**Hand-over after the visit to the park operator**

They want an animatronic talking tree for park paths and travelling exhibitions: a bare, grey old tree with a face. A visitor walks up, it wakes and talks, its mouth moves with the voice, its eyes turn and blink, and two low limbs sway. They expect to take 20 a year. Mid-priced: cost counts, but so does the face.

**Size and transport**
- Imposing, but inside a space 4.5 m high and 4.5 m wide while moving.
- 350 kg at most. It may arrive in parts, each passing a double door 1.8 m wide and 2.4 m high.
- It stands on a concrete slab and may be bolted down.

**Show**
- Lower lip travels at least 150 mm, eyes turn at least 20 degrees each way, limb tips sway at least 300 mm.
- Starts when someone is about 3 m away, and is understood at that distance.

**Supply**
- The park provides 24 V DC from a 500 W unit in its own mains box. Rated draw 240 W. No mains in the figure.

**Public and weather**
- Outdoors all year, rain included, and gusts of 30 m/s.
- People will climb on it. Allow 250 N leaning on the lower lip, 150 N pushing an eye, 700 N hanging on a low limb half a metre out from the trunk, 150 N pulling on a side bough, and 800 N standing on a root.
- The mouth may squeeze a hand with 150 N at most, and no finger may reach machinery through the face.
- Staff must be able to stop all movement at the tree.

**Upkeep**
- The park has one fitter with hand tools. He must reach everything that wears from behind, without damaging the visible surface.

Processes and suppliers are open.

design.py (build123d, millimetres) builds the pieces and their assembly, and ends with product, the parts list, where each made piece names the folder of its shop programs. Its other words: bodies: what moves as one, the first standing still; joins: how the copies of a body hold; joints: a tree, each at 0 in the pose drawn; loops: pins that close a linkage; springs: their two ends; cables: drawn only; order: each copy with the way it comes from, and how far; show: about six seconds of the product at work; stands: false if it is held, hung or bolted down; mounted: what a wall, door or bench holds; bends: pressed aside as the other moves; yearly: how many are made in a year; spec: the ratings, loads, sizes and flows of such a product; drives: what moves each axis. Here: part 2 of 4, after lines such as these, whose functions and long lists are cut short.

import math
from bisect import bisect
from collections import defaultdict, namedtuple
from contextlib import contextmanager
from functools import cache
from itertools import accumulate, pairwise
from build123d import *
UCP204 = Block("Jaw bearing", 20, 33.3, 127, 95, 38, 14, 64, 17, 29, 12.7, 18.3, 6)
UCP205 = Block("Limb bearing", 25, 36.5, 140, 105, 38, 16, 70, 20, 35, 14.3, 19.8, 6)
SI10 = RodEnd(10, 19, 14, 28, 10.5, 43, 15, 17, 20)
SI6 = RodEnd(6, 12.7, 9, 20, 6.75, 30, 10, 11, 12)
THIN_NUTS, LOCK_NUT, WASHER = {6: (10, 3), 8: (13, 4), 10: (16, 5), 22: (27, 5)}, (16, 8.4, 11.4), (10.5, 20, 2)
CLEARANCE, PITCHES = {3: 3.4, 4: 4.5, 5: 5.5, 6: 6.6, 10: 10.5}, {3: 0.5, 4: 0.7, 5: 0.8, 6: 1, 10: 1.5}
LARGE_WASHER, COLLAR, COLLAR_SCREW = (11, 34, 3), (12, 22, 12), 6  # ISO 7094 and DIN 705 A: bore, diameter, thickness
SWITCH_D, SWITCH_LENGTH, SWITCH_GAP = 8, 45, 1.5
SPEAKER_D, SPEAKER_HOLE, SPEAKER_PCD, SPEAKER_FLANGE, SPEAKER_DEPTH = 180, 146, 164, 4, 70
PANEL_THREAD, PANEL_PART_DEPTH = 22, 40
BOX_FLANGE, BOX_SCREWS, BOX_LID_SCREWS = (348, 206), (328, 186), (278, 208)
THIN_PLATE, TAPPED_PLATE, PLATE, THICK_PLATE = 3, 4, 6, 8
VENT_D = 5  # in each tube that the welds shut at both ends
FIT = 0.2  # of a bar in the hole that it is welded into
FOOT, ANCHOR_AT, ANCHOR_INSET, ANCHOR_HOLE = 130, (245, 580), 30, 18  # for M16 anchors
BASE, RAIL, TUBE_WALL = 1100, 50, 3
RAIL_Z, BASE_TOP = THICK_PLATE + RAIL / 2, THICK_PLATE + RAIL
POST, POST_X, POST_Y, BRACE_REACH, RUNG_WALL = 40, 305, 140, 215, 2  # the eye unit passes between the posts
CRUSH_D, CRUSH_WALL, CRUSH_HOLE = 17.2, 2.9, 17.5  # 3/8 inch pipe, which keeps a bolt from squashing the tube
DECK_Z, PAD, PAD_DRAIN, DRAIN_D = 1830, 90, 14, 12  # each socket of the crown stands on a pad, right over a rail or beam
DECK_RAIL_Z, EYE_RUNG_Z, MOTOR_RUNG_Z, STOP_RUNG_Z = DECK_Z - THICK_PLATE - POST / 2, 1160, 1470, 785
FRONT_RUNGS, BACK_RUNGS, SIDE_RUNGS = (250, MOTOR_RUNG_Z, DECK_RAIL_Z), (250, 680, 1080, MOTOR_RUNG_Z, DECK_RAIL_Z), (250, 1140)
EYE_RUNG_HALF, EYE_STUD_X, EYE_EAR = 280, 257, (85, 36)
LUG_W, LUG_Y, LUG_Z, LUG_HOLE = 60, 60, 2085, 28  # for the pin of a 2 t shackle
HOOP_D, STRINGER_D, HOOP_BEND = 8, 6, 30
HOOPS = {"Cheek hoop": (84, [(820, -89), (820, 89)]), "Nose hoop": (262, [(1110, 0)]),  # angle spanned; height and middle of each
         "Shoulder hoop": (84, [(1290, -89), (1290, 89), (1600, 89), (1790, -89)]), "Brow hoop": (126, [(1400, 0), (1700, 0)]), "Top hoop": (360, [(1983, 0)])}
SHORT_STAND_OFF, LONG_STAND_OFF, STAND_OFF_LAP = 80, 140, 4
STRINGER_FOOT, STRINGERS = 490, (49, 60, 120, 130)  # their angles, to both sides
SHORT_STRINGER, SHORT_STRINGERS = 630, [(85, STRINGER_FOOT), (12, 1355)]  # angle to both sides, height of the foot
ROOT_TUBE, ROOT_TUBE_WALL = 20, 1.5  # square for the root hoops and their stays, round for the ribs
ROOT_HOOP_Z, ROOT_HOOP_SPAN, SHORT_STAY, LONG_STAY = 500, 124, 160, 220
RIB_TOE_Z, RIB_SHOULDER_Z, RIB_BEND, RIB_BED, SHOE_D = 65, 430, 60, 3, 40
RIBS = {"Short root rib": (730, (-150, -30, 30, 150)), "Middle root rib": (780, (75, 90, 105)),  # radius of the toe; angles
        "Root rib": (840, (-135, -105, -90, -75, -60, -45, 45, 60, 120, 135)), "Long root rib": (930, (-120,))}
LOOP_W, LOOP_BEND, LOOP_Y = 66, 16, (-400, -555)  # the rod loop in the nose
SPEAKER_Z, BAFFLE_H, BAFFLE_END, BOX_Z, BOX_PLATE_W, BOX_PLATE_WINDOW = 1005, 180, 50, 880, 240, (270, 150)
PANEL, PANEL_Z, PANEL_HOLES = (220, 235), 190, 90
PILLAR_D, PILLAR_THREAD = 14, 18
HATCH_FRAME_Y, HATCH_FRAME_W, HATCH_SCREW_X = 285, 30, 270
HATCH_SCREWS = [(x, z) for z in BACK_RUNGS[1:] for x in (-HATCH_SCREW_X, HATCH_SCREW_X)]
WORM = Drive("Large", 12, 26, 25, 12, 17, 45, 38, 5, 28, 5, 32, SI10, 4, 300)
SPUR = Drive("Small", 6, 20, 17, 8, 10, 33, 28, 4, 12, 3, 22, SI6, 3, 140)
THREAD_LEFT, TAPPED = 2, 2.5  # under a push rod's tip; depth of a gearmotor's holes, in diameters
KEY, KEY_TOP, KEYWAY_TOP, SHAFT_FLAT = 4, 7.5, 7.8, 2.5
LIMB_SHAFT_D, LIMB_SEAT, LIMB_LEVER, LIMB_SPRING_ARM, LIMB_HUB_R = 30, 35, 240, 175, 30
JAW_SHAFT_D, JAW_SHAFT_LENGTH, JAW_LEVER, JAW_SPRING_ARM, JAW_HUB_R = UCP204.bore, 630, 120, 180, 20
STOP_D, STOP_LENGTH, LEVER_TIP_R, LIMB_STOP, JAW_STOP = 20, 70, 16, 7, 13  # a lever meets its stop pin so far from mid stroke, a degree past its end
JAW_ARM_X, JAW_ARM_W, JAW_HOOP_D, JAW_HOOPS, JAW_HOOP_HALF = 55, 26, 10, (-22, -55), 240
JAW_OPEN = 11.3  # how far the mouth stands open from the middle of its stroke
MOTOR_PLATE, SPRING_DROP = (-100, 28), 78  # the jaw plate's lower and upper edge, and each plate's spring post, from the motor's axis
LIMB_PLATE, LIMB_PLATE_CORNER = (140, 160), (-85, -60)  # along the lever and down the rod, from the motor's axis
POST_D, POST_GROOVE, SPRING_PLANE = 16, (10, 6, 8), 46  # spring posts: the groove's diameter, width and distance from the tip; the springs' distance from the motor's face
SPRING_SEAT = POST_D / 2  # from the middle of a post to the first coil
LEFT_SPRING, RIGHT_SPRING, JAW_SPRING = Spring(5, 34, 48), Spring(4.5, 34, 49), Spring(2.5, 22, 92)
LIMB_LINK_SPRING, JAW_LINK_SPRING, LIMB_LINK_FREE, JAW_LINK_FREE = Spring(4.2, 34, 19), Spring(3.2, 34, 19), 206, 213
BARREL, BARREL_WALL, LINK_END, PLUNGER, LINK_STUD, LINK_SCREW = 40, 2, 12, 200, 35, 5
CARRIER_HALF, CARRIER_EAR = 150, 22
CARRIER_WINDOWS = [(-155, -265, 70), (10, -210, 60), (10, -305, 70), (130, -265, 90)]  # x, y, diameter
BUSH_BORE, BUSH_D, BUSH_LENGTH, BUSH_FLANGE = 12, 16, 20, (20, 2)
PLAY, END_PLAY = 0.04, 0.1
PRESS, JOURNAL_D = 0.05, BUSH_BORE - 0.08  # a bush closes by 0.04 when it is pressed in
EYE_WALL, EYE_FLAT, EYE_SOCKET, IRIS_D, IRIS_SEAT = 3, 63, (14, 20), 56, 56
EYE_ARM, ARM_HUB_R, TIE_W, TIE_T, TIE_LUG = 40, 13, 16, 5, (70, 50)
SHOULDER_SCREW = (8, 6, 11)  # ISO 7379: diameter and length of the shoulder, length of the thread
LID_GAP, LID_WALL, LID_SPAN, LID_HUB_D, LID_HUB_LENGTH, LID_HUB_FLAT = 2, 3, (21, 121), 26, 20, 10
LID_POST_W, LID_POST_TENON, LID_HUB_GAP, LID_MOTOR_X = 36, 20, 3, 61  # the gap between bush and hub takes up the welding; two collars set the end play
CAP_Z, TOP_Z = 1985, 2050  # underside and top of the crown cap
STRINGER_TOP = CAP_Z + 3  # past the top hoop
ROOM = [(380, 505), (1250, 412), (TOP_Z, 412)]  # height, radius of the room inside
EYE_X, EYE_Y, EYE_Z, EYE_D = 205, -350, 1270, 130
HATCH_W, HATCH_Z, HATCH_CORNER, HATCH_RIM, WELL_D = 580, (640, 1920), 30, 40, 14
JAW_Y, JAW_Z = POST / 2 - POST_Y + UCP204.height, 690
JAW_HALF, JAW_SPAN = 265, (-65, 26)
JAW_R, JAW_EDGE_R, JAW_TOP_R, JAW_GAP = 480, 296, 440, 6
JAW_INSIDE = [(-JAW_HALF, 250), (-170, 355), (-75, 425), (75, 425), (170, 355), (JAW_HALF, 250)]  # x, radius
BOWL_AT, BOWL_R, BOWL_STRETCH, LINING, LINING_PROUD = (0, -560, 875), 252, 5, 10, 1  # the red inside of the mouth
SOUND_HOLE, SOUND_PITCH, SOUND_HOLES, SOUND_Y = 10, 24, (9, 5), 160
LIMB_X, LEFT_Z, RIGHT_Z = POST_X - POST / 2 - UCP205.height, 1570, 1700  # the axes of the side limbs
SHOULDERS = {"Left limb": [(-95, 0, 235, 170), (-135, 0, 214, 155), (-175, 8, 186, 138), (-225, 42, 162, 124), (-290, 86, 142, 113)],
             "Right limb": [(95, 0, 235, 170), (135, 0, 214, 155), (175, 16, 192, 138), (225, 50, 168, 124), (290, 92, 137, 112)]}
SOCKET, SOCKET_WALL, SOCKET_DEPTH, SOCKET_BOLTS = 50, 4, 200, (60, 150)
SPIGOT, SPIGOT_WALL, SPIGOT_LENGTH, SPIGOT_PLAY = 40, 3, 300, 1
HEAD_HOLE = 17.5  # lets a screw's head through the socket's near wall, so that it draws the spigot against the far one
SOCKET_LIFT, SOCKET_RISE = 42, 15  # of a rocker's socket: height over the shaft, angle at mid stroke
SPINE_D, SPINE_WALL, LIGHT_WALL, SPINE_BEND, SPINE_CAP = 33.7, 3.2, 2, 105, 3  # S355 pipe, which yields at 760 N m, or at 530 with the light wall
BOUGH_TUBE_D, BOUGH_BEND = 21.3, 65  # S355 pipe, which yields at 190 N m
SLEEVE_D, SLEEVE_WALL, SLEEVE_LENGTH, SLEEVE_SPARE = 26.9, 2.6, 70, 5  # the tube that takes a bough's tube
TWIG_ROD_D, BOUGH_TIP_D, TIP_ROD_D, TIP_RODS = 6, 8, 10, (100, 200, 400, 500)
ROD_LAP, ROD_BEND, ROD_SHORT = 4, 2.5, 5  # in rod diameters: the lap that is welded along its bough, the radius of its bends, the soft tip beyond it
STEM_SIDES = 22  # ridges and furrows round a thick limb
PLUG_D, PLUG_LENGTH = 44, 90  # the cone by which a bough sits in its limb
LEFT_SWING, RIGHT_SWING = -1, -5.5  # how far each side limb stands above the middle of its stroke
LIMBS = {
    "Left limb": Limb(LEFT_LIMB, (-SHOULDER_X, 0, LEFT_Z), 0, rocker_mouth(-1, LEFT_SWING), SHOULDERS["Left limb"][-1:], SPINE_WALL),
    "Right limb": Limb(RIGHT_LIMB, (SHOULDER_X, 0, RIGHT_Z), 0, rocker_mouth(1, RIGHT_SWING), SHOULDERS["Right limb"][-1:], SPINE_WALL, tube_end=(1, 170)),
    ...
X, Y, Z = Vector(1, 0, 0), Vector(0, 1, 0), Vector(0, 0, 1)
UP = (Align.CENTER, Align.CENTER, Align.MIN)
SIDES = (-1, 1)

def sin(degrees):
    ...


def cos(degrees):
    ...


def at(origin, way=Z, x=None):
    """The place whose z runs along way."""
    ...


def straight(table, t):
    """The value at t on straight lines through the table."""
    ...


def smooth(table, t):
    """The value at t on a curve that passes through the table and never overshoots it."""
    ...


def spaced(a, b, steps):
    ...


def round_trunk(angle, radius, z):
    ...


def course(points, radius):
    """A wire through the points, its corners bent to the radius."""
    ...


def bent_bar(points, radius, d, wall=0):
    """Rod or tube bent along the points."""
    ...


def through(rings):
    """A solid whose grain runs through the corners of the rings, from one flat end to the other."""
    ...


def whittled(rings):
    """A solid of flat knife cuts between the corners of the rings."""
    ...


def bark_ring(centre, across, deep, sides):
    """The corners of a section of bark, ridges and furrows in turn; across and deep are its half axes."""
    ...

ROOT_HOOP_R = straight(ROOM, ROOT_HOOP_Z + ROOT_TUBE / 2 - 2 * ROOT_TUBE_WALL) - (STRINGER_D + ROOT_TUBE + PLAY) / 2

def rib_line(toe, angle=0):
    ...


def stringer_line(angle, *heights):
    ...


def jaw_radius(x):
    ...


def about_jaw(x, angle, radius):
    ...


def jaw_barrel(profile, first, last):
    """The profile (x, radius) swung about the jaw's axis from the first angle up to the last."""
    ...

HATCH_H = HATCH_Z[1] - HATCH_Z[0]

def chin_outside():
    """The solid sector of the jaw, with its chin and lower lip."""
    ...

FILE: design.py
def jaw_hoop_line(half=JAW_HOOP_HALF):
    end = straight(JAW_INSIDE, half)
    return [(-half, end), *JAW_INSIDE[1:-1], (half, end)]


def chin_inside():
    """The room behind the chin, with the grooves of its two hoops."""
    with BuildPart() as room:
        add(jaw_barrel(jaw_hoop_line(JAW_HALF + 9), JAW_SPAN[0] - 5, JAW_SPAN[1] + 5))
        for angle in JAW_HOOPS:
            add(bent_bar([about_jaw(x, angle, r) for x, r in jaw_hoop_line(JAW_HOOP_HALF + 3)], HOOP_BEND, JAW_HOOP_D + 0.1))
    return room.part


def bowl(radius):
    with BuildPart() as ball:
        with BuildSketch(Plane(BOWL_AT, x_dir=Z - Y, z_dir=Z + Y)):
            Ellipse(radius, radius + BOWL_STRETCH)
            split(bisect_by=Plane.YZ)
        revolve(axis=Axis(BOWL_AT, X))
    return ball.part


def make_chin():
    with BuildPart() as chin:
        add(chin_outside())
        add([chin_inside(), bowl(BOWL_R + LINING)], mode=Mode.SUBTRACT)
    return chin.part


def lining_limit():
    return jaw_barrel([(x, jaw_radius(x) + LINING_PROUD) for x in spaced(-JAW_HALF, JAW_HALF, 13)], -30, 80)


def make_mouth_lining():
    with BuildPart() as lining:
        add(bowl(BOWL_R + LINING))
        add(bowl(BOWL_R), mode=Mode.SUBTRACT)
        split(bisect_by=Plane(Vector(BOWL_AT) - Z), keep=Keep.BOTTOM)
        add(lining_limit(), mode=Mode.INTERSECT)
    return lining.part


def make_palate():
    """About the middle of the bowl. It roofs the lining and swings with it, so that no hand gets past the mouth to the cranks."""
    rise = BOWL_AT[2] - 1 + LINING - JAW_Z
    front = [(x, JAW_Y - BOWL_AT[1] - math.sqrt(min(jaw_radius(x), JAW_TOP_R - JAW_GAP - 1) ** 2 - rise ** 2)) for x in spaced(-JAW_HALF, JAW_HALF, 13)[1:-1]]
    with BuildPart() as palate:
        with BuildSketch():
            Circle(BOWL_R + LINING)
            Polygon(*front, (JAW_HALF, JAW_R), (-JAW_HALF, JAW_R), align=None, mode=Mode.INTERSECT)
            with Locations((0, SOUND_Y)), GridLocations(SOUND_PITCH, SOUND_PITCH, *SOUND_HOLES):
                Circle(SOUND_HOLE / 2, mode=Mode.SUBTRACT)
        extrude(amount=LINING)
    return palate.part


# ---------------------------------------------------------------- the crown: foam moulded round welded armatures
CROWN_LIMBS = [name for name, limb in LIMBS.items() if limb.mouth and limb.at[2] == TOP_Z]
SIDE_LIMBS = list(SHOULDERS)
BOUGHS = [name for name, limb in LIMBS.items() if limb.on]
# One bar of an armature: its piece, its place in the limb, its centre line and diameter, the bar that it is welded to, and its wall
Bar = namedtuple("Bar", "piece place line d on wall", defaults=(0,))


def in_plane(along, up):
    return Vector(along, 0, up)


def limb_place(name):
    limb = LIMBS[name]
    origin = (limb_place(limb.on) * Pos(bough_axis(name)[0])).position if limb.on else limb.at
    return Pos(origin) * Rot(0, 0, limb.turn)


def mouth_place(name):
    """The mouth of the limb's socket in the limb, z along the spigot and x toward the nuts."""
    along, up, angle = LIMBS[name].mouth
    return at(in_plane(along, up), in_plane(cos(angle), sin(angle)), -Y if name == "Left limb" else Y)


def centre_line(name, k):
    """The points and radii of one bough. A limb's own first leg runs straight out of its spigot, along one wall."""
    limb, rows = LIMBS[name], LIMBS[name].boughs[k][1]
    points, radii = [in_plane(along, up) for along, up, r in rows], [r for *_, r in rows]
    if k == 0 and limb.mouth:
        lead = [(mouth_place(name) * Pos(0, (SPIGOT - SPINE_D) / 2 - SPIGOT_WALL, z)).position for z in (40, 190)]
        return [*lead, *points], [limb.root[-1][3], (limb.root[-1][3] + radii[0]) / 2, *radii]
    return points, radii


def nearest(line, point):
    """The point of the line that is nearest, and the line's direction there."""
    edge = min(line.edges(), key=lambda edge: edge.distance_to(point))
    spot = edge.closest_points(point)[0]
    return spot, edge.tangent_at(spot)


@cache
def bough_axis(name):
    """Where a bough's sleeve crosses the side of its limb's spine, and its direction, both in that limb."""
    limb, (root, knee, *_) = LIMBS[name], centre_line(name, 0)[0]
    way = (knee - root).normalized().rotate(Axis.Z, limb.turn - LIMBS[limb.on].turn)
    spot, along = nearest(course(centre_line(limb.on, 0)[0], SPINE_BEND), in_plane(*limb.at))
    aside = along.cross(way).normalized()
    return spot + aside * math.copysign((SPINE_D + SLEEVE_D) / 2, -aside.Y), way


def standing_off(shape_at, line, distance):
    """The run at which shape_at(run) is that distance from the line."""
    near, far = 0, 120
    while far - near > 0.01:
        run = (near + far) / 2
        near, far = (run, far) if shape_at(run).distance_to(line) < distance else (near, run)
    return far


@cache
def plug_start(name):
    """How far from its limb's spine a bough's foam begins."""
    root, way = bough_axis(name)
    return round(standing_off(lambda run: Face(Wire.make_circle(PLUG_D / 2, Plane(root + way * run, z_dir=way))), course(centre_line(LIMBS[name].on, 0)[0], SPINE_BEND), SPINE_D / 2 + 8))


def bend_of(d):
    return {SPINE_D: SPINE_BEND, BOUGH_TUBE_D: BOUGH_BEND}.get(d, ROD_BEND * d)


def laps(parent, root, knee, d):
    """For each straight of the parent bar: the start of the lap that a twig's rod lies along it with, and the corner where it turns off toward its knee."""
    way, reach = (knee - root).normalized(), (parent.d + d - PLAY) / 2
    for edge in course(parent.line, bend_of(parent.d)).edges().filter_by(GeomType.LINE):
        first, last = sorted((edge @ 0, edge @ 1), key=lambda end: (end - parent.line[0]).length)
        along = (last - first).normalized()
        out = Y.cross(along) * math.copysign(1, Y.cross(along).dot(way))
        crossing = root + way * (reach - (root - first).dot(out)) / way.dot(out)
        setback = bend_of(d) * math.tan(math.radians(along.get_angle(way) / 2))
        run = min(max((crossing - first).dot(along) - setback, ROD_LAP * d + 2), edge.length - 2)
        yield [first + out * reach + along * (run + more) for more in (-ROD_LAP * d, setback)]


@cache
def armature(name):
    """The bars of a limb or bough: its tube, a capped rod from there to the tip, a rod to the tip of every branch and twig, and a sleeve for every bough."""
    def soft_tipped(line, d):
        return [*line[:-1], line[-1] - (line[-1] - line[-2]).normalized() * ROD_SHORT * d]
    limb, points = LIMBS[name], centre_line(name, 0)[0]
    corner, past = limb.tube_end
    inner, outer = points[:-corner], points[-corner:]
    last = (outer[0] - inner[-1]).normalized()
    end, start = (inner[-1] + last * run for run in (past, past + SPINE_CAP))
    if limb.mouth:
        length = max(length for length in TIP_RODS if length < (outer[0] - start).length - 15)
        bars = {0: Bar(f"{name} spine", Location(), [*inner, end], SPINE_D, None, limb.wall), "cap": Bar("Spine cap", at(end, last), [end, start], SPINE_D, 0),
                "tip": Bar(f"Tip rod {length}", at(start, last), [start, start + last * length], TIP_ROD_D, "cap")}
    else:
        bars = {0: Bar(f"{name} tube", Location(), [points[1].normalized() * (plug_start(name) - SLEEVE_LENGTH + SLEEVE_SPARE), *inner[1:], end], BOUGH_TUBE_D, None, limb.wall)}
        if corner > 1:
            bars["cap"] = Bar("Bough cap", at(end, last), [end, start], BOUGH_TUBE_D, 0)
            bars["tip"] = Bar(f"{name} tip rod", Location(), soft_tipped([start, *outer], BOUGH_TIP_D), BOUGH_TIP_D, "cap")
    for k, (fork, _, *rod) in list(enumerate(limb.boughs))[1:]:
        (root, *rest), (d, piece) = centre_line(name, k)[0], [*rod, *[TWIG_ROD_D, f"{name} twig rod {k}"][len(rod):]]
        parents = [fork, *["tip"] * (fork == 0 and "tip" in bars)]
        lap, parent = min(((lap, parent) for parent in parents for lap in laps(bars[parent], root, rest[0], d)),
                          key=lambda choice: Edge.make_line(root, rest[0]).distance_to(choice[0][1]) + (choice[0][1] - root).length / 20)
        bars[k] = Bar(piece, Location(), soft_tipped([*lap, *rest], d), d, parent)
    for bough in (bough for bough in BOUGHS if LIMBS[bough].on == name):
        root, way = bough_axis(bough)
        start = root + way * (plug_start(bough) - SLEEVE_LENGTH)
        bars[bough] = Bar("Bough sleeve", at(start, way), [start, start + way * SLEEVE_LENGTH], SLEEVE_D, 0, SLEEVE_WALL)
    return bars


def lap_weld(bar, parent):
    """The weld that fills both sides of a rod's lap."""
    first, corner, knee = bar.line[:3]
    along = (corner - first).normalized()
    with BuildPart() as weld:
        with BuildSketch(Plane(first - along, x_dir=along * along.dot(knee - corner) - (knee - corner), z_dir=along)):
            Rectangle(bar.d / 2 + min(bar.d, parent.d) * 0.4, bar.d * 0.8, align=(Align.MIN, Align.CENTER))
        extrude(amount=(ROD_LAP + 1) * bar.d)
    return weld.part


@cache
def armature_body(name):
    """The room that the welded armature takes in the foam, with its tube ends taped over and its laps filled by the weld."""
    bars = armature(name)
    with BuildPart() as body:
        for key, bar in bars.items():
            if key == 0:
                add(bent_bar([*bar.line[:-1], bars.get("cap", bar).line[-1]], bend_of(bar.d), bar.d))
            elif key != "cap":
                rod = bent_bar(bar.line, bend_of(bar.d), bar.d + FIT / 2 * (key in BOUGHS))
                add(rod + lap_weld(bar, bars[bar.on]) if isinstance(key, int) else rod)
        if name in CROWN_LIMBS:
            with BuildSketch(Plane(mouth_place(name)).offset(-SOCKET_DEPTH)):
                RectangleRounded(SPIGOT, SPIGOT, 2 * SPIGOT_WALL)
            extrude(amount=SPIGOT_LENGTH)
    return body.part


def bough_body(name, k):
    """One bough in its bark: a loft through sections along its centre line. A limb's stem shows the knife's cuts."""
    limb, (points, radii) = LIMBS[name], centre_line(name, k)
    stem = k == 0 and limb.mouth
    line = course(points, 2 * SPINE_BEND if stem else min(SPINE_BEND, *((b - a).length for a, b in pairwise(points))) * 0.6)
    runs = list(accumulate([0, *((b - a).length for a, b in pairwise(points))]))
    sides = 10 if radii[0] < 36 else 14 if radii[0] < 80 else STEM_SIDES
    rings, first = [], 0
    if stem:
        across = Z * math.copysign(1, -limb.at[0]) if name in SIDE_LIMBS else X
        rings = [bark_ring(in_plane(along, up), across * size, Y * deep, sides) for along, up, size, deep in limb.root]
        first = 230 if name == "Front right limb" else 150 if name in CROWN_LIMBS else 335
    elif k == 0:
        first = plug_start(name) + PLUG_LENGTH
    for run in spaced(first, runs[-1], max(3, round((runs[-1] - first) / (75 if stem else 110)))):
        share = run / runs[-1]
        r = smooth(list(zip(runs, radii)), run)
        rings.append(bark_ring(line @ share, Y.cross(line % share) * r, Y * r, sides))
    return whittled(rings) if stem else through(rings)


def plug(name, reach=0):
    """The cone at a bough's root, along z from its limb's centre line; with a reach, the hole that it goes into."""
    start, r = plug_start(name), LIMBS[name].boughs[0][1][0][2] + 1
    with BuildPart() as cone:
        with BuildSketch(Plane.XZ):
            corners = [(0, start), (PLUG_D / 2, start), (r, start + PLUG_LENGTH), *[(r, start + PLUG_LENGTH + reach)] * bool(reach), (0, start + PLUG_LENGTH + reach)]
            Polygon(*corners, align=None)
        revolve(axis=Axis.Z)
    return cone.part


def bough_hole(name):
    return at(*bough_axis(name)) * plug(name, 200)


@cache
def limb_outside(name):
    """All the boughs of a limb as one solid."""
    bodies = [bough_body(name, k) for k in range(len(LIMBS[name].boughs))]
    if LIMBS[name].on:
        bodies.append(at((0, 0, 0), centre_line(name, 0)[0][1], Y) * plug(name))
    with BuildPart() as limb:
        for body in bodies:
            add(body)
    return limb.part


def limb_foam(name):
    holes = [bough_hole(bough) for bough in BOUGHS if LIMBS[bough].on == name]
    with BuildPart() as foam:
        add(limb_outside(name))
        add([armature_body(name), *holes], mode=Mode.SUBTRACT)
    return foam.part


# ---------------------------------------------------------------- the cage
def square_tube(size, wall, length, mitres=(0, 0), holes=()):
    """Tube along z from 0, mitred about y; holes are (height, way, diameter), through both walls."""
    first, last = (math.tan(math.radians(mitre)) * size for mitre in mitres)
    with BuildPart() as tube:
        with BuildSketch(Plane.XY.offset(-size)):
            RectangleRounded(size, size, 2 * wall)
            RectangleRounded(size - 2 * wall, size - 2 * wall, wall, mode=Mode.SUBTRACT)
        extrude(amount=length + 2 * size)
        with BuildSketch(Plane.XZ):
            Polygon((-size, -first), (size, first), (size, length + last), (-size, length - last), align=None)
        extrude(amount=size, both=True, mode=Mode.INTERSECT)
        for height, way, d in holes:
            with Locations(at(Z * height, way)):
                Cylinder(d / 2, 2 * size, mode=Mode.SUBTRACT)
    return tube.part


def vented_tube(size, wall, length, way, mitres=(0, 0), holes=()):
    return square_tube(size, wall, length, mitres, [(length / 2, way, VENT_D), *holes])


def round_bar(d, length):
    with BuildPart() as bar:
        Cylinder(d / 2, length, align=UP)
    return bar.part


def round_tube(d, wall, length):
    with BuildPart() as tube:
        Cylinder(d / 2, length, align=UP)
        Hole(d / 2 - wall)
    return tube.part


def make_foot():
    with BuildPart() as foot:
        with BuildSketch():
            RectangleRounded(FOOT, FOOT, 8)
            with Locations((FOOT / 2 - ANCHOR_INSET, FOOT / 2 - ANCHOR_INSET)):
                Circle(ANCHOR_HOLE / 2, mode=Mode.SUBTRACT)
        extrude(amount=THICK_PLATE)
    return foot.part


def make_base_rail():
    return vented_tube(RAIL, TUBE_WALL, BASE - RAIL, Y, (-45, 45))


def make_cross_rail():
    return vented_tube(RAIL, TUBE_WALL, 2 * POST_X, Y, (-45, 45))


def make_post():
    """One drilling suits all four corners: the jaw's bearing and that of either limb. The spare holes vent it."""
    holes = [(z + side * block.pitch / 2 - BASE_TOP, way, CRUSH_HOLE) for z, block, way in ((JAW_Z, UCP204, Y), (LEFT_Z, UCP205, X), (RIGHT_Z, UCP205, X)) for side in SIDES]
    return square_tube(POST, RUNG_WALL, DECK_Z - THICK_PLATE - BASE_TOP, holes=holes)


def make_brace():
    return vented_tube(POST, RUNG_WALL, BRACE_REACH / cos(45) - POST, Y, (-45, 45))


def make_long_rung():
    return vented_tube(POST, RUNG_WALL, 2 * POST_X - POST, X)


def make_short_rung():
    return vented_tube(POST, RUNG_WALL, 2 * POST_Y - POST, X)


def make_deck_rail():
    return vented_tube(POST, TUBE_WALL, 2 * POST_X - POST, Y)


def make_deck_beam():
    return vented_tube(POST, TUBE_WALL, 2 * POST_Y - POST, Y)


def make_eye_rung():
    """The back of the eye unit, by which it hangs on two studs."""
    return square_tube(POST, RUNG_WALL, 2 * EYE_RUNG_HALF, holes=[(EYE_RUNG_HALF + side * EYE_STUD_X, Y, CRUSH_HOLE) for side in SIDES])


def make_eye_ear():
    """It is tapped for a stud of the eye unit, and is welded to its post with the eye rung as the jig."""
    with BuildPart() as ear:
        with BuildSketch():
            with Locations(((EYE_EAR[0] - EYE_EAR[1]) / 2, 0)):
                RectangleRounded(*EYE_EAR, 5)
            Circle(10 / 2, mode=Mode.SUBTRACT)
        extrude(amount=THICK_PLATE)
    return ear.part


def make_stop_pin():
    return round_bar(STOP_D, STOP_LENGTH)


def make_crush_tube():
    return round_tube(CRUSH_D, CRUSH_WALL, POST)


def socket_place(name):
    """The mouth of a limb's socket in the tree, z along the spigot and x along the bolts."""
    return limb_place(name) * mouth_place(name)


def socket_length(name):
    """From the deck to the mouth."""
    return (socket_place(name).position.Z - DECK_Z) / sin(LIMBS[name].mouth[2])


def socket_foot(name):
    return (socket_place(name) * Pos(0, 0, -socket_length(name))).position


def make_socket_pad():
    """Its hole drains the socket over the edge of the tube below."""
    with BuildPart() as pad:
        with BuildSketch():
            RectangleRounded(PAD, PAD, 10)
            with Locations((0, PAD_DRAIN)):
                Circle(DRAIN_D / 2, mode=Mode.SUBTRACT)
        extrude(amount=THICK_PLATE)
    return pad.part


def make_lifting_lug():
    """Its eye stands above the crown cap, behind the leader, and lifts the finished tree."""
    with BuildPart() as lug:
        with BuildSketch():
            Rectangle(LUG_W, LUG_Z - DECK_Z + THICK_PLATE, align=(Align.CENTER, Align.MAX))
            Circle(LUG_W / 2)
            Circle(LUG_HOLE / 2, mode=Mode.SUBTRACT)
        extrude(amount=THICK_PLATE)
    return lug.part


def socket_tube(length, mitre=0):
    """Its mouth is z = 0; the screws' heads pass through the wall toward -y."""
    with BuildPart() as socket:
        add(square_tube(SOCKET, SOCKET_WALL, length, (0, mitre), [(z, Y, CLEARANCE[10]) for z in SOCKET_BOLTS]))
        with Locations(*[at(Z * z, -Y) for z in SOCKET_BOLTS]):
            Cylinder(HEAD_HOLE / 2, SOCKET, align=UP, mode=Mode.SUBTRACT)
    return socket.part


def make_socket():
    return socket_tube(SOCKET_DEPTH)


def make_leaning_socket():
    return socket_tube(socket_length("Front right limb"), 90 - LIMBS["Front right limb"].mouth[2])


def hoop_radius(z):
    return straight(ROOM, z) - (STRINGER_D + HOOP_D - PLAY) / 2


def hoop(name):
    """An arc of rod about z, its middle toward -y."""
    span, ((z, _), *_) = HOOPS[name]
    start = round_trunk(-span / 2, hoop_radius(z), 0)
    with BuildPart() as arc:
        with BuildSketch(Plane(start, z_dir=Z.cross(start))):
            Circle(HOOP_D / 2)
        revolve(axis=Axis.Z, revolution_arc=span)
    return arc.part


def make_root_hoop():
    """An arc of square tube about z, its middle toward -y."""
    start = round_trunk(-ROOT_HOOP_SPAN / 2, ROOT_HOOP_R, 0)
    with BuildPart() as arc:
        with BuildSketch(Plane(start, x_dir=Z, z_dir=Z.cross(start))):
            RectangleRounded(ROOT_TUBE, ROOT_TUBE, 2 * ROOT_TUBE_WALL)
            offset(amount=-ROOT_TUBE_WALL, mode=Mode.SUBTRACT)
        revolve(axis=Axis.Z, revolution_arc=ROOT_HOOP_SPAN)
    return arc.part


def make_short_stay():
    return square_tube(ROOT_TUBE, ROOT_TUBE_WALL, SHORT_STAY)


def make_long_stay():
    return square_tube(ROOT_TUBE, ROOT_TUBE_WALL, LONG_STAY)


def make_cheek_hoop():
    return hoop("Cheek hoop")


def make_nose_hoop():
    return hoop("Nose hoop")


def make_shoulder_hoop():
    return hoop("Shoulder hoop")


def make_brow_hoop():
    return hoop("Brow hoop")


def make_top_hoop():
    return hoop("Top hoop")


def make_short_stand_off():
    return round_bar(HOOP_D, SHORT_STAND_OFF)


def make_long_stand_off():
    return round_bar(HOOP_D, LONG_STAND_OFF)


STRINGER_LINE = stringer_line(0, STRINGER_FOOT, ROOM[1][0], STRINGER_TOP)
LOOP_LINE = [Vector(side * LOOP_W / 2, y, 0) for side in SIDES for y in LOOP_Y[::-side]]


def make_stringer():
    return bent_bar(STRINGER_LINE, HOOP_BEND, STRINGER_D)


def make_short_stringer():
    return round_bar(STRINGER_D, SHORT_STRINGER)


def rib(name):
    return bent_bar(rib_line(RIBS[name][0]), RIB_BEND, ROOT_TUBE, ROOT_TUBE_WALL)


def make_short_root_rib():
    return rib("Short root rib")


def make_middle_root_rib():
    return rib("Middle root rib")


def make_root_rib():
    return rib("Root rib")


def make_long_root_rib():
    return rib("Long root rib")


def make_rib_shoe():
    with BuildPart() as shoe:
        Cylinder(SHOE_D / 2, THIN_PLATE, align=UP)
        Hole(VENT_D / 2)
    return shoe.part


def make_nose_loop():
    return bent_bar(LOOP_LINE, LOOP_BEND, HOOP_D)


def make_baffle():
    with BuildPart() as baffle:
        with BuildSketch() as outline:
            upper = [(POST_X, BAFFLE_END / 2), (BAFFLE_H / 4, BAFFLE_H / 2), (-BAFFLE_H / 4, BAFFLE_H / 2), (-POST_X, BAFFLE_END / 2)]
            Polygon(*upper, *[(-x, -y) for x, y in upper], align=None)
            fillet(outline.vertices(), 5)
            Circle(SPEAKER_HOLE / 2, mode=Mode.SUBTRACT)
            with PolarLocations(SPEAKER_PCD / 2, 4, 45):  # tapped
                Circle(4 / 2, mode=Mode.SUBTRACT)
        extrude(amount=TAPPED_PLATE)
    return baffle.part


def make_box_plate():
    with BuildPart() as plate:
        with BuildSketch():
            RectangleRounded(BACK_RUNGS[2] - BACK_RUNGS[1], BOX_PLATE_W, 5)
            RectangleRounded(*BOX_PLATE_WINDOW, 20, mode=Mode.SUBTRACT)
            with GridLocations(*BOX_SCREWS, 2, 2):  # tapped
                Circle(4 / 2, mode=Mode.SUBTRACT)
        extrude(amount=TAPPED_PLATE)
    return plate.part


def make_service_panel():
    with BuildPart() as panel:
        with BuildSketch():
            with Locations((0, RAIL_Z - PANEL_Z - 10)):
                RectangleRounded(*PANEL, 10, align=(Align.CENTER, Align.MIN))
            with GridLocations(PANEL_HOLES, 0, 2, 1):  # IEC 60947-5-1 panel holes of 22
                Circle(PANEL_THREAD / 2 + 0.2, mode=Mode.SUBTRACT)
        extrude(amount=THIN_PLATE)
    return panel.part


PILLAR_LENGTH = HATCH_FRAME_Y - POST_Y - POST / 2


def make_pillar():
    """It carries a screw of the hatch."""
    with BuildPart() as pillar:
        Cylinder(PILLAR_D / 2, PILLAR_LENGTH, align=UP)
        with Locations((0, 0, PILLAR_LENGTH)):  # tapped
            Hole(6 / 2, PILLAR_THREAD)
    return pillar.part


def make_hatch_frame():
    """It is the jig in which its pillars are welded."""
    wide = 2 * HATCH_SCREW_X + HATCH_FRAME_W
    high = HATCH_H - HATCH_W + wide
    with BuildPart() as frame:
        with BuildSketch():
            RectangleRounded(wide, high, HATCH_CORNER)
            RectangleRounded(wide - 2 * HATCH_FRAME_W, high - 2 * HATCH_FRAME_W, HATCH_CORNER, mode=Mode.SUBTRACT)
            with Locations(*[(x, sum(HATCH_Z) / 2 - z) for x, z in HATCH_SCREWS]):
                Circle(CLEARANCE[6] / 2, mode=Mode.SUBTRACT)
        extrude(amount=THIN_PLATE)
    return frame.part


# ---------------------------------------------------------------- the armatures of the crown
def find_bar(piece):
    return next(bar for name in LIMBS for bar in armature(name).values() if bar.piece == piece)


def armature_bar(piece):
    bar = find_bar(piece)
    return bent_bar(bar.line, bend_of(bar.d), bar.d, bar.wall)


def make_spigot():
    return square_tube(SPIGOT, SPIGOT_WALL, SPIGOT_LENGTH, holes=[(SOCKET_DEPTH - z, X, CRUSH_HOLE) for z in SOCKET_BOLTS])


def make_spine_cap():
    return round_bar(SPINE_D - LIGHT_WALL, SPINE_CAP)


def make_bough_cap():
    return round_bar(BOUGH_TUBE_D - LIGHT_WALL, SPINE_CAP)


def make_bough_sleeve():
    return round_tube(SLEEVE_D, SLEEVE_WALL, SLEEVE_LENGTH)


def make_left_limb_spine():
    return armature_bar("Left limb spine")


def make_tip_rod_500():
    return round_bar(TIP_ROD_D, TIP_RODS[3])


def make_left_low_rod():
    return armature_bar("Left low rod")


def make_left_high_rod():
    return armature_bar("Left high rod")


def make_left_inner_rod():
    return armature_bar("Left inner rod")


def make_left_limb_twig_rod_4():
    return armature_bar("Left limb twig rod 4")


def make_left_limb_twig_rod_5():
    return armature_bar("Left limb twig rod 5")


def make_left_limb_twig_rod_6():
    return armature_bar("Left limb twig rod 6")


def make_left_limb_twig_rod_7():
    return armature_bar("Left limb twig rod 7")


def make_left_limb_twig_rod_8():
    return armature_bar("Left limb twig rod 8")


def make_left_limb_twig_rod_9():
    return armature_bar("Left limb twig rod 9")


def make_left_limb_twig_rod_10():
    return armature_bar("Left limb twig rod 10")


def make_left_limb_twig_rod_11():
    return armature_bar("Left limb twig rod 11")


def make_left_limb_twig_rod_12():
    return armature_bar("Left limb twig rod 12")


def make_left_limb():
    return limb_foam("Left limb")


def make_right_limb_spine():
    return armature_bar("Right limb spine")


def make_tip_rod_200():
    return round_bar(TIP_ROD_D, TIP_RODS[1])


def make_right_rod():
    return armature_bar("Right rod")


def make_right_limb_twig_rod_2():
    return armature_bar("Right limb twig rod 2")


def make_right_limb_twig_rod_3():
    return armature_bar("Right limb twig rod 3")


def make_right_limb_twig_rod_4():
    return armature_bar("Right limb twig rod 4")


def make_right_limb_twig_rod_5():
    return armature_bar("Right limb twig rod 5")


def make_right_side_rod():
    return armature_bar("Right side rod")


def make_right_limb():
    return limb_foam("Right limb")


def make_leader_spine():
    return armature_bar("Leader spine")


def make_tip_rod_400():
    return round_bar(TIP_ROD_D, TIP_RODS[2])


def make_leader_rod():
    return armature_bar("Leader rod")


def make_leader_twig_rod_2():
    return armature_bar("Leader twig rod 2")


def make_leader_side_rod():
    return armature_bar("Leader side rod")


def make_leader_twig_rod_4():
    return armature_bar("Leader twig rod 4")


def make_leader_twig_rod_5():
    return armature_bar("Leader twig rod 5")


def make_leader_twig_rod_6():
    return armature_bar("Leader twig rod 6")


def make_leader_twig_rod_7():
    return armature_bar("Leader twig rod 7")


def make_leader_twig_rod_8():
    return armature_bar("Leader twig rod 8")


def make_leader_twig_rod_9():
    return armature_bar("Leader twig rod 9")


def make_leader_twig_rod_10():
    return armature_bar("Leader twig rod 10")


def make_leader():
    return limb_foam("Leader")


def make_rear_left_limb_spine():
    return armature_bar("Rear left limb spine")


def make_rear_left_rod():
    return armature_bar("Rear left rod")


def make_rear_left_limb_twig_rod_2():
    return armature_bar("Rear left limb twig rod 2")


def make_rear_left_limb_twig_rod_3():
    return armature_bar("Rear left limb twig rod 3")


def make_rear_left_limb_twig_rod_4():
    return armature_bar("Rear left limb twig rod 4")


def make_rear_left_limb_twig_rod_5():
    return armature_bar("Rear left limb twig rod 5")


def make_rear_left_limb_twig_rod_6():
    return armature_bar("Rear left limb twig rod 6")


def make_rear_left_limb_twig_rod_7():
    return armature_bar("Rear left limb twig rod 7")


def make_rear_left_limb():
    return limb_foam("Rear left limb")


def make_rear_right_limb_spine():
    return armature_bar("Rear right limb spine")


def make_tip_rod_100():
    return round_bar(TIP_ROD_D, TIP_RODS[0])


def make_rear_right_rod():
    return armature_bar("Rear right rod")


def make_rear_right_limb_twig_rod_2():
    return armature_bar("Rear right limb twig rod 2")


def make_rear_right_limb_twig_rod_3():
    return armature_bar("Rear right limb twig rod 3")


def make_rear_right_limb_twig_rod_4():
    return armature_bar("Rear right limb twig rod 4")


def make_rear_right_limb():
    return limb_foam("Rear right limb")


def make_front_right_limb_spine():
    return armature_bar("Front right limb spine")


def make_upright_rod():
    return armature_bar("Upright rod")


def make_drooping_rod():
    return armature_bar("Drooping rod")


def make_inner_rod():
    return armature_bar("Inner rod")


def make_front_right_limb_twig_rod_4():
    return armature_bar("Front right limb twig rod 4")


def make_front_right_limb_twig_rod_5():
    return armature_bar("Front right limb twig rod 5")


def make_front_right_limb_twig_rod_6():
    return armature_bar("Front right limb twig rod 6")


def make_front_right_limb_twig_rod_7():
    return armature_bar("Front right limb twig rod 7")


def make_front_right_limb_twig_rod_8():
    return armature_bar("Front right limb twig rod 8")


def make_front_right_limb_twig_rod_9():
    return armature_bar("Front right limb twig rod 9")


def make_front_right_limb_twig_rod_10():
    return armature_bar("Front right limb twig rod 10")


def make_front_right_limb_twig_rod_11():
    return armature_bar("Front right limb twig rod 11")


def make_front_right_limb_twig_rod_12():
    return armature_bar("Front right limb twig rod 12")


def make_front_right_limb_twig_rod_13():
    return armature_bar("Front right limb twig rod 13")


def make_front_right_limb_twig_rod_14():
    return armature_bar("Front right limb twig rod 14")


def make_front_right_limb_twig_rod_15():
    return armature_bar("Front right limb twig rod 15")


def make_front_right_limb():
    return limb_foam("Front right limb")


def make_left_fork_tube():
    return armature_bar("Left fork tube")


def make_left_fork_tip_rod():
    return armature_bar("Left fork tip rod")


def make_left_fork_twig_rod_1():
    return armature_bar("Left fork twig rod 1")


def make_left_fork_twig_rod_2():
    return armature_bar("Left fork twig rod 2")


def make_left_fork_twig_rod_3():
    return armature_bar("Left fork twig rod 3")


def make_left_fork():
    return limb_foam("Left fork")

def make_right_fork_tube():
    return armature_bar("Right fork tube")


def make_right_fork_tip_rod():
    return armature_bar("Right fork tip rod")


def make_right_fork_twig_rod_1():
    return armature_bar("Right fork twig rod 1")


def make_right_fork_twig_rod_2():
    return armature_bar("Right fork twig rod 2")


def make_right_fork_twig_rod_3():
    return armature_bar("Right fork twig rod 3")


def make_right_fork():
    return limb_foam("Right fork")


def make_leader_low_bough_tube():
    return armature_bar("Leader low bough tube")


def make_leader_low_bough_tip_rod():
    return armature_bar("Leader low bough tip rod")


def make_leader_low_bough_twig_rod_1():
    return armature_bar("Leader low bough twig rod 1")


def make_leader_low_bough_twig_rod_2():
    return armature_bar("Leader low bough twig rod 2")


def make_leader_low_bough_twig_rod_3():
    return armature_bar("Leader low bough twig rod 3")


def make_leader_low_bough():
    return limb_foam("Leader low bough")


def make_leader_high_bough_tube():
    return armature_bar("Leader high bough tube")


def make_high_bough_rod():
    return armature_bar("High bough rod")


def make_leader_high_bough_twig_rod_2():
    return armature_bar("Leader high bough twig rod 2")


def make_leader_high_bough_twig_rod_3():
    return armature_bar("Leader high bough twig rod 3")


def make_leader_high_bough():
    return limb_foam("Leader high bough")


def make_leader_spur_tube():
    return armature_bar("Leader spur tube")


def make_spur_rod():
    return armature_bar("Spur rod")


def make_leader_spur():
    return limb_foam("Leader spur")


def make_front_bough_tube():
    return armature_bar("Front bough tube")


def make_front_bough_tip_rod():
    return armature_bar("Front bough tip rod")


def make_front_bough_twig_rod_1():
    return armature_bar("Front bough twig rod 1")


def make_front_bough_twig_rod_2():
    return armature_bar("Front bough twig rod 2")


def make_front_bough_twig_rod_3():
    return armature_bar("Front bough twig rod 3")


def make_front_bough():
    return limb_foam("Front bough")


# ---------------------------------------------------------------- cranks, levers and shafts
def turned(corners):
    """A round piece from the corners (radius, z) of its half section."""
    with BuildPart() as piece:
        with BuildSketch(Plane.XZ):
            Polygon(*corners, align=None)
        revolve(axis=Axis.Z)
    return piece.part


def link_outline(*bosses):
    """The outline of a link that tapers from one round boss (x, radius) to another."""
    (a, r), (b, s) = bosses
    lean = math.degrees(math.asin((r - s) / (b - a)))
    with BuildSketch() as outline:
        with BuildLine():
            root = ThreePointArc((a + r * sin(lean), r * cos(lean)), (a - r, 0), (a + r * sin(lean), -r * cos(lean)))
            tip = ThreePointArc((b + s * sin(lean), -s * cos(lean)), (b + s, 0), (b + s * sin(lean), s * cos(lean)))
            Line(root @ 1, tip @ 0)
            Line(tip @ 1, root @ 0)
        make_face()
    return outline.sketch


def motor_holes(drive):
    """The cut-outs for a gearmotor at the origin and its home switch on the x axis."""
    with BuildSketch() as holes:
        Circle(drive.pilot / 2 + 0.2)
        with GridLocations(drive.square, drive.square, 2, 2):
            Circle(CLEARANCE[drive.screw] / 2)
        with Locations((drive.switch_r, 0)):
            Circle(SWITCH_D / 2 + 0.2)
    return holes.sketch


def motor_plate(size, corner, switch_angles, post):
    """The plate of a worm gearmotor at the origin, with the hole for its spring post."""
    with BuildPart() as plate:
        with BuildSketch():
            with Locations(corner):
                RectangleRounded(*size, 5, align=Align.MIN)
            for angle in switch_angles:
                add(motor_holes(WORM), rotation=angle, mode=Mode.SUBTRACT)
            with Locations(post):
                Circle((POST_D + FIT) / 2, mode=Mode.SUBTRACT)
        extrude(amount=PLATE)
    return plate.part


LIMB_POST, JAW_POST = (LIMB_SPRING_ARM - LIMB_LEVER, SPRING_DROP), (JAW_SPRING_ARM - JAW_LEVER, -SPRING_DROP)


def make_limb_motor_plate():
    """The left motor and its switch stand a quarter turn from the right ones."""
    return motor_plate(LIMB_PLATE, LIMB_PLATE_CORNER, (0, 90), LIMB_POST)


def make_jaw_motor_plate():
    return motor_plate((2 * POST_Y, MOTOR_PLATE[1] - MOTOR_PLATE[0]), (-POST_Y - JAW_Y - JAW_LEVER, MOTOR_PLATE[0]), (-90,), JAW_POST)


def crank(drive):
    """Its tip beyond the tapped pin hole is the flag for the home switch; a set screw bears on the key or flat."""
    tip_r = drive.hub_r - 2
    with BuildPart() as arm:
        with BuildSketch():
            add(link_outline((0, drive.hub_r), (drive.flag_r - tip_r, tip_r)))
            Circle(drive.shaft_d / 2, mode=Mode.SUBTRACT)
            with Locations((drive.throw, 0)):
                Circle(drive.end.bore / 2, mode=Mode.SUBTRACT)
            if drive is WORM:  # DIN 6885 keyway
                Rectangle(KEYWAY_TOP, KEY, align=(Align.MAX, Align.CENTER), mode=Mode.SUBTRACT)
        extrude(amount=drive.crank_t)
        with Locations(at(Z * drive.crank_t / 2, -X)):
            Cylinder(drive.set_screw / 2, drive.hub_r, align=UP, mode=Mode.SUBTRACT)
    return arm.part


def make_large_crank():
    return crank(WORM)


def make_small_crank():
    return crank(SPUR)


def spacer(drive):
    bore, outer = (drive.end.bore + FIT) / 2, drive.end.bore / 2 + 2
    return turned([(bore, 0), (outer, 0), (outer, drive.spacer), (bore, drive.spacer)])


def make_large_spacer():
    return spacer(WORM)


def make_small_spacer():
    return spacer(SPUR)


def lever(shaft_d, hub_r, pin_arm, spring_arm):
    with BuildPart() as arm:
        with BuildSketch():
            add(link_outline((0, hub_r), (max(pin_arm, spring_arm), LEVER_TIP_R)))
            for x, d in ((0, shaft_d + FIT), (pin_arm, SI10.bore + FIT), (spring_arm, POST_D + FIT)):
                with Locations((x, 0)):
                    Circle(d / 2, mode=Mode.SUBTRACT)
        extrude(amount=THICK_PLATE)
    return arm.part


def make_limb_lever():
    return lever(LIMB_SHAFT_D, LIMB_HUB_R, LIMB_LEVER, LIMB_SPRING_ARM)


def make_jaw_lever():
    return lever(JAW_SHAFT_D, JAW_HUB_R, JAW_LEVER, JAW_SPRING_ARM)


def stop_line(hub_r, length, rise):
    """Where the middle of a stop pin may lie to meet a lever at that rise: the line's height over the shaft, and its slope."""
    edge = rise - math.degrees(math.asin((hub_r - LEVER_TIP_R) / length))
    return (hub_r + STOP_D / 2) / cos(edge), sin(edge) / cos(edge)


BARREL_START = SI10.length + THIN_NUTS[SI10.bore][1]  # from the ball's centre
BARREL_LENGTH = WORM.rod - 2 * BARREL_START
LINK_SPRING_LENGTH = PLUNGER - LARGE_WASHER[2] - LINK_END - THIN_NUTS[SI10.bore][1] - SI10.thread + THREAD_LEFT


def make_link_barrel():
    return square_tube(BARREL, BARREL_WALL, BARREL_LENGTH, holes=[(BARREL_LENGTH - LINK_END / 2, X, CLEARANCE[LINK_SCREW])])


def link_end(bore, play):
    side = BARREL - 2 * BARREL_WALL - play
    with BuildPart() as end:
        with BuildSketch():
            RectangleRounded(side, side, 2 * BARREL_WALL)
            Circle(bore / 2, mode=Mode.SUBTRACT)
        extrude(amount=LINK_END)
    return end.part


def make_link_foot():
    """It is welded into the barrel, and tapped for the stud."""
    return link_end(SI10.bore, FIT)


def make_link_head():
    """The plunger slides through it and the spring bears on it; two screws hold it in the barrel."""
    with BuildPart() as head:
        add(link_end(CLEARANCE[SI10.bore], 2 * FIT))
        with Locations(at(Z * LINK_END / 2, X)):  # tapped
            Cylinder(LINK_SCREW / 2, BARREL, mode=Mode.SUBTRACT)
    return head.part


def spring_post(foot):
    """It runs from its foot, measured from the motor's face, out to a groove for the spring's hook."""
    (groove_d, width, end), r = POST_GROOVE, POST_D / 2
    groove, tip = SPRING_PLANE - foot, SPRING_PLANE + end - foot
    return turned([(0, 0), (r, 0), (r, groove - width / 2), (groove_d / 2, groove - width / 2), (groove_d / 2, groove + width / 2), (r, groove + width / 2), (r, tip - 1), (r - 1, tip), (0, tip)])


def make_plate_post():
    return spring_post(0)


def make_lever_post():
    return spring_post(WORM.reach - THICK_PLATE)


def make_limb_shaft():
    """About its middle, with a shoulder against the collar of each pillow block."""
    shoulder, outer, r = POST_Y - UCP205.long, LIMB_SHAFT_D / 2, (UCP205.bore - 0.01) / 2
    end = shoulder + LIMB_SEAT
    half = [(outer, shoulder - 0.5), (outer - 0.5, shoulder), (r, shoulder), (r, end - 1), (r - 1, end), (0, end)]
    return turned([*((r, -z) for r, z in half[::-1]), *half])


def make_jaw_shaft():
    """Bright bar, h9, with its ends deburred; the set screws of its bearings locate it."""
    return round_bar(JAW_SHAFT_D, JAW_SHAFT_LENGTH)


def make_rocker_cheek():
    with BuildPart() as cheek:
        with BuildSketch():
            Circle(SOCKET / 2)
            Rectangle(SOCKET_LIFT + 8, SOCKET, align=(Align.MIN, Align.CENTER))
            Circle((LIMB_SHAFT_D + FIT) / 2, mode=Mode.SUBTRACT)
        extrude(amount=THICK_PLATE)
    return cheek.part


def make_jaw_arm():
    """Two legs and a tie; each leg ends in a notch for a hoop."""
    reach, spread = JAW_INSIDE[2][1], (JAW_HOOPS[0] - JAW_HOOPS[1]) / 2
    with BuildPart() as arm:
        with BuildSketch():
            Circle(JAW_HUB_R)
            with PolarLocations(0, 2, -spread, 2 * spread, endpoint=True):
                Rectangle(reach - 2, JAW_ARM_W, align=(Align.MIN, Align.CENTER))
            with Locations((0.7 * reach * cos(spread), 0)):
                Rectangle(JAW_ARM_W, 1.4 * reach * sin(spread))
            Circle((JAW_SHAFT_D + FIT) / 2, mode=Mode.SUBTRACT)
            with PolarLocations(reach, 2, -spread, 2 * spread, endpoint=True):
                Circle((JAW_HOOP_D + FIT) / 2, mode=Mode.SUBTRACT)
        extrude(amount=PLATE)
    return arm.part


JAW_HOOP_LINE = [Vector(x, r, 0) for x, r in jaw_hoop_line()]


def make_jaw_hoop():
    return bent_bar(JAW_HOOP_LINE, HOOP_BEND, JAW_HOOP_D)


def spring_length(spring_arm, lever_rise):
    """Between its two posts, with the lever so many degrees above the middle of its stroke."""
    return math.hypot(spring_arm * (1 - cos(lever_rise)), WORM.rod + SPRING_DROP + spring_arm * sin(lever_rise)) - 2 * SPRING_SEAT


def free_length(spring):
    """Close wound with a full loop at each end, measured like the fitted length: between the two posts."""
    return (spring.coils + 1) * spring.wire + 2 * (spring.outer - 2 * spring.wire) - 2 * SPRING_SEAT - POST_GROOVE[0]


def coil(spring, length):
    """A coil spring, drawn plain; a balance spring without the loops that hang in the posts' grooves."""
    outer, inner = spring.outer / 2, spring.outer / 2 - spring.wire
    return turned([(inner, 0), (outer, 0), (outer, length), (inner, length)])


def make_left_spring():
    return coil(LEFT_SPRING, spring_length(LIMB_SPRING_ARM, -LEFT_SWING))


def make_right_spring():
    return coil(RIGHT_SPRING, spring_length(LIMB_SPRING_ARM, -RIGHT_SWING))


def make_jaw_spring():
    return coil(JAW_SPRING, spring_length(JAW_SPRING_ARM, JAW_OPEN))


def make_limb_link_spring():
    return coil(LIMB_LINK_SPRING, LINK_SPRING_LENGTH)


def make_jaw_link_spring():
    return coil(JAW_LINK_SPRING, LINK_SPRING_LENGTH)


# ---------------------------------------------------------------- the eye unit; only balls and lids show
CARRIER_TOP = EYE_RUNG_Z + POST / 2 + PLATE
LID_R = EYE_D / 2 + LID_GAP
LID_SHAFT_HALF = EYE_X - LID_R - 1
LID_POST_X = EYE_X - LID_R - LID_HUB_LENGTH - LID_HUB_GAP - BUSH_LENGTH  # its inner face
EYE_MOTOR_AT = Vector(TIE_LUG[0] - SPUR.rod, EYE_Y + EYE_ARM + TIE_LUG[1] - 2, CARRIER_TOP)
LID_MOTOR_AT = Vector(LID_MOTOR_X, EYE_Y + SPUR.rod, EYE_Z - EYE_ARM + 2)
SPINDLE_COLLAR = EYE_Z - EYE_FLAT - CARRIER_TOP - BUSH_FLANGE[1]


def make_eye_carrier():
    """About the axis of the trunk."""
    back, front, ear = POST / 2 - POST_Y, EYE_Y - LID_POST_W / 2, EYE_X - CARRIER_EAR
    right = [(CARRIER_HALF, back), (EYE_X + CARRIER_EAR, EYE_Y + 60), (EYE_X + CARRIER_EAR, EYE_Y), (ear, EYE_Y), (ear - 40, front)]
    with BuildPart() as carrier:
        with BuildSketch():
            Polygon(*right[::-1], *[(-x, y) for x, y in right], align=None)
            with Locations(*[(side * EYE_X, EYE_Y) for side in SIDES]):
                Circle(CARRIER_EAR)
                Circle(BUSH_D / 2, mode=Mode.SUBTRACT)  # reamed
            with Locations(*[(side * (LID_POST_X + THICK_PLATE / 2), EYE_Y + LID_POST_TENON / 2) for side in SIDES]):  # locate the lid posts
                Rectangle(THICK_PLATE + FIT, LID_POST_TENON + FIT, mode=Mode.SUBTRACT)
            with Locations((EYE_MOTOR_AT.X, EYE_MOTOR_AT.Y)):
                add(motor_holes(SPUR), rotation=90, mode=Mode.SUBTRACT)
            for x, y, d in CARRIER_WINDOWS:
                with Locations((x, y)):
                    Circle(d / 2, mode=Mode.SUBTRACT)
        extrude(amount=PLATE)
    return carrier.part


def make_lid_post():
    """About the lid shaft; its tenon stands in the carrier."""
    with BuildPart() as post:
        with BuildSketch():
            Circle(LID_POST_W / 2 - 4)
            Polygon((0, LID_POST_W / 2 - 4), (0, 4 - LID_POST_W / 2), (EYE_Z - CARRIER_TOP, 4 - LID_POST_W / 2), (EYE_Z - CARRIER_TOP, LID_POST_W / 2 + 8), align=None)
            with Locations((EYE_Z - CARRIER_TOP, 0)):
                Rectangle(PLATE - 1, LID_POST_TENON, align=Align.MIN)
            Circle(BUSH_D / 2, mode=Mode.SUBTRACT)  # reamed
        extrude(amount=THICK_PLATE)
    return post.part


def make_lid_motor_plate():
    """About the motor's shaft."""
    height = LID_MOTOR_AT.Z - CARRIER_TOP
    with BuildPart() as plate:
        with BuildSketch() as outline:
            Polygon((-22, -height), (SPUR.switch_r + 12, -height), (SPUR.switch_r + 12, 22), (-22, 22), align=None)
            fillet(outline.vertices().group_by(Axis.Y)[-1], 10)
            add(motor_holes(SPUR), mode=Mode.SUBTRACT)
        extrude(amount=PLATE)
    return plate.part


def make_bush():
    """Its flange stands on z = 0."""
    (flange_d, flange_t), bore, seat = BUSH_FLANGE, BUSH_BORE / 2, (BUSH_D + PRESS) / 2
    return turned([(bore, flange_t), (bore, -BUSH_LENGTH), (seat - 0.5, -BUSH_LENGTH), (seat, 0.5 - BUSH_LENGTH), (seat, 0), (flange_d / 2, 0), (flange_d / 2, flange_t)])


def make_eye_spindle():
    """Its collar runs on the bush at z = 0."""
    journal, collar, stud = JOURNAL_D / 2, BUSH_FLANGE[0] / 2, (EYE_SOCKET[0] - FIT) / 2
    foot, top = -BUSH_FLANGE[1] - BUSH_LENGTH - THICK_PLATE - 2, SPINDLE_COLLAR + EYE_SOCKET[1] - 1
    return turned([(0, foot), (journal - 0.5, foot), (journal, foot + 0.5), (journal, 0), (collar, 0), (collar, SPINDLE_COLLAR), (stud, SPINDLE_COLLAR), (stud, top - 0.5), (stud - 0.5, top), (0, top)])


def make_eye_arm():
    """On each spindle and on the lid shaft: a reamed hub with a set screw, and a tapped pin hole."""
    with BuildPart() as arm:
        with BuildSketch():
            add(link_outline((0, ARM_HUB_R), (EYE_ARM, TIE_W / 2)))
            Circle(BUSH_BORE / 2, mode=Mode.SUBTRACT)
            with Locations((EYE_ARM, 0)):
                Circle(SI6.bore / 2, mode=Mode.SUBTRACT)
        extrude(amount=THICK_PLATE)
        with Locations(at(Z * THICK_PLATE / 2, -X)):
            Cylinder(SPUR.set_screw / 2, ARM_HUB_R, align=UP, mode=Mode.SUBTRACT)
    return arm.part


def make_tie_bar():
    """Reamed for the two shoulder screws; its lug is tapped for the push rod."""
    with BuildPart() as bar:
        with BuildSketch():
            SlotCenterToCenter(2 * EYE_X, TIE_W)
            with Locations(Location((TIE_LUG[0], 0), 90)):
                add(link_outline((0, TIE_W / 2), (TIE_LUG[1], TIE_W / 2)))
            with GridLocations(2 * EYE_X, 0, 2, 1):
                Circle(SHOULDER_SCREW[0] / 2, mode=Mode.SUBTRACT)
            with Locations(TIE_LUG):
                Circle(SI6.bore / 2, mode=Mode.SUBTRACT)
        extrude(amount=TIE_T)
    return bar.part


LID_SCREW_X = EYE_X - LID_R - LID_HUB_LENGTH / 2


def make_lid_shaft():
    """About its middle, with a tapped cross hole for each lid."""
    r, half = JOURNAL_D / 2, LID_SHAFT_HALF
    with BuildPart() as shaft:
        add(turned([(0, -half), (r - 0.5, -half), (r, 0.5 - half), (r, half - 0.5), (r - 0.5, half), (0, half)]))
        with Locations(*[at(Z * side * LID_SCREW_X, X) for side in SIDES]):
            Cylinder(SPUR.screw / 2, 2 * BUSH_BORE, mode=Mode.SUBTRACT)
    return shaft.part


def make_eyeball():
    """A hollow ball that looks toward -y, with a column from pole to pole."""
    r = EYE_D / 2
    with BuildPart() as hollow:
        Sphere(r - EYE_WALL)
        split(bisect_by=Plane.XZ.offset(IRIS_SEAT - EYE_WALL), keep=Keep.BOTTOM)
        Cylinder(EYE_SOCKET[0] / 2 + 5, EYE_D, mode=Mode.SUBTRACT)
    with BuildPart() as ball:
        Sphere(r)
        split(bisect_by=Plane.XY.offset(-EYE_FLAT), keep=Keep.TOP)
        add(hollow.part, mode=Mode.SUBTRACT)
        with Locations(at(-Y * IRIS_SEAT, -Y)):
            Cylinder(IRIS_D / 2, r, align=UP, mode=Mode.SUBTRACT)
        with Locations((0, 0, -EYE_FLAT)):  # the spindle's socket
            Cylinder(EYE_SOCKET[0] / 2, EYE_SOCKET[1], align=UP, mode=Mode.SUBTRACT)
        with Locations(*[at(Vector(0, 1, side / 2) * r / 2, (0, 1, side / 2)) for side in SIDES]):  # let the powder out
            Cylinder(4, EYE_D, align=UP, mode=Mode.SUBTRACT)
    return ball.part


def make_eyelid():
    """A gore of a ball about z, its middle toward +x, with its hub at the upper pole."""
    span = LID_SPAN[1] - LID_SPAN[0]
    with BuildPart() as lid:
        with BuildSketch(Plane.XZ.rotated((0, 0, -span / 2))):
            Circle(LID_R + LID_WALL)
            Circle(LID_R, mode=Mode.SUBTRACT)
            with Locations((LID_HUB_D / 2 - 3, 0)):
                Rectangle(EYE_D, 2 * EYE_D, align=(Align.MIN, Align.CENTER), mode=Mode.INTERSECT)
        revolve(axis=Axis.Z, revolution_arc=span)
        with BuildSketch(Plane.XY.offset(LID_R)):
            Circle(LID_HUB_D / 2)
        extrude(amount=LID_HUB_LENGTH)
        with BuildSketch(Plane.XY.offset(LID_R)):  # a saddle that drops onto the shaft
            SlotCenterPoint((-LID_HUB_D, 0), (0, 0), BUSH_BORE + FIT / 2)
        extrude(amount=LID_HUB_LENGTH, mode=Mode.SUBTRACT)
        with Locations(at(Z * (EYE_X - LID_SCREW_X), X)):
            Cylinder(CLEARANCE[SPUR.screw] / 2, LID_HUB_D, align=UP, mode=Mode.SUBTRACT)
        with Locations(at((LID_HUB_FLAT, 0, EYE_X - LID_SCREW_X), X)):
            Cylinder(3.5, LID_HUB_D, align=UP, mode=Mode.SUBTRACT)
    return lid.part
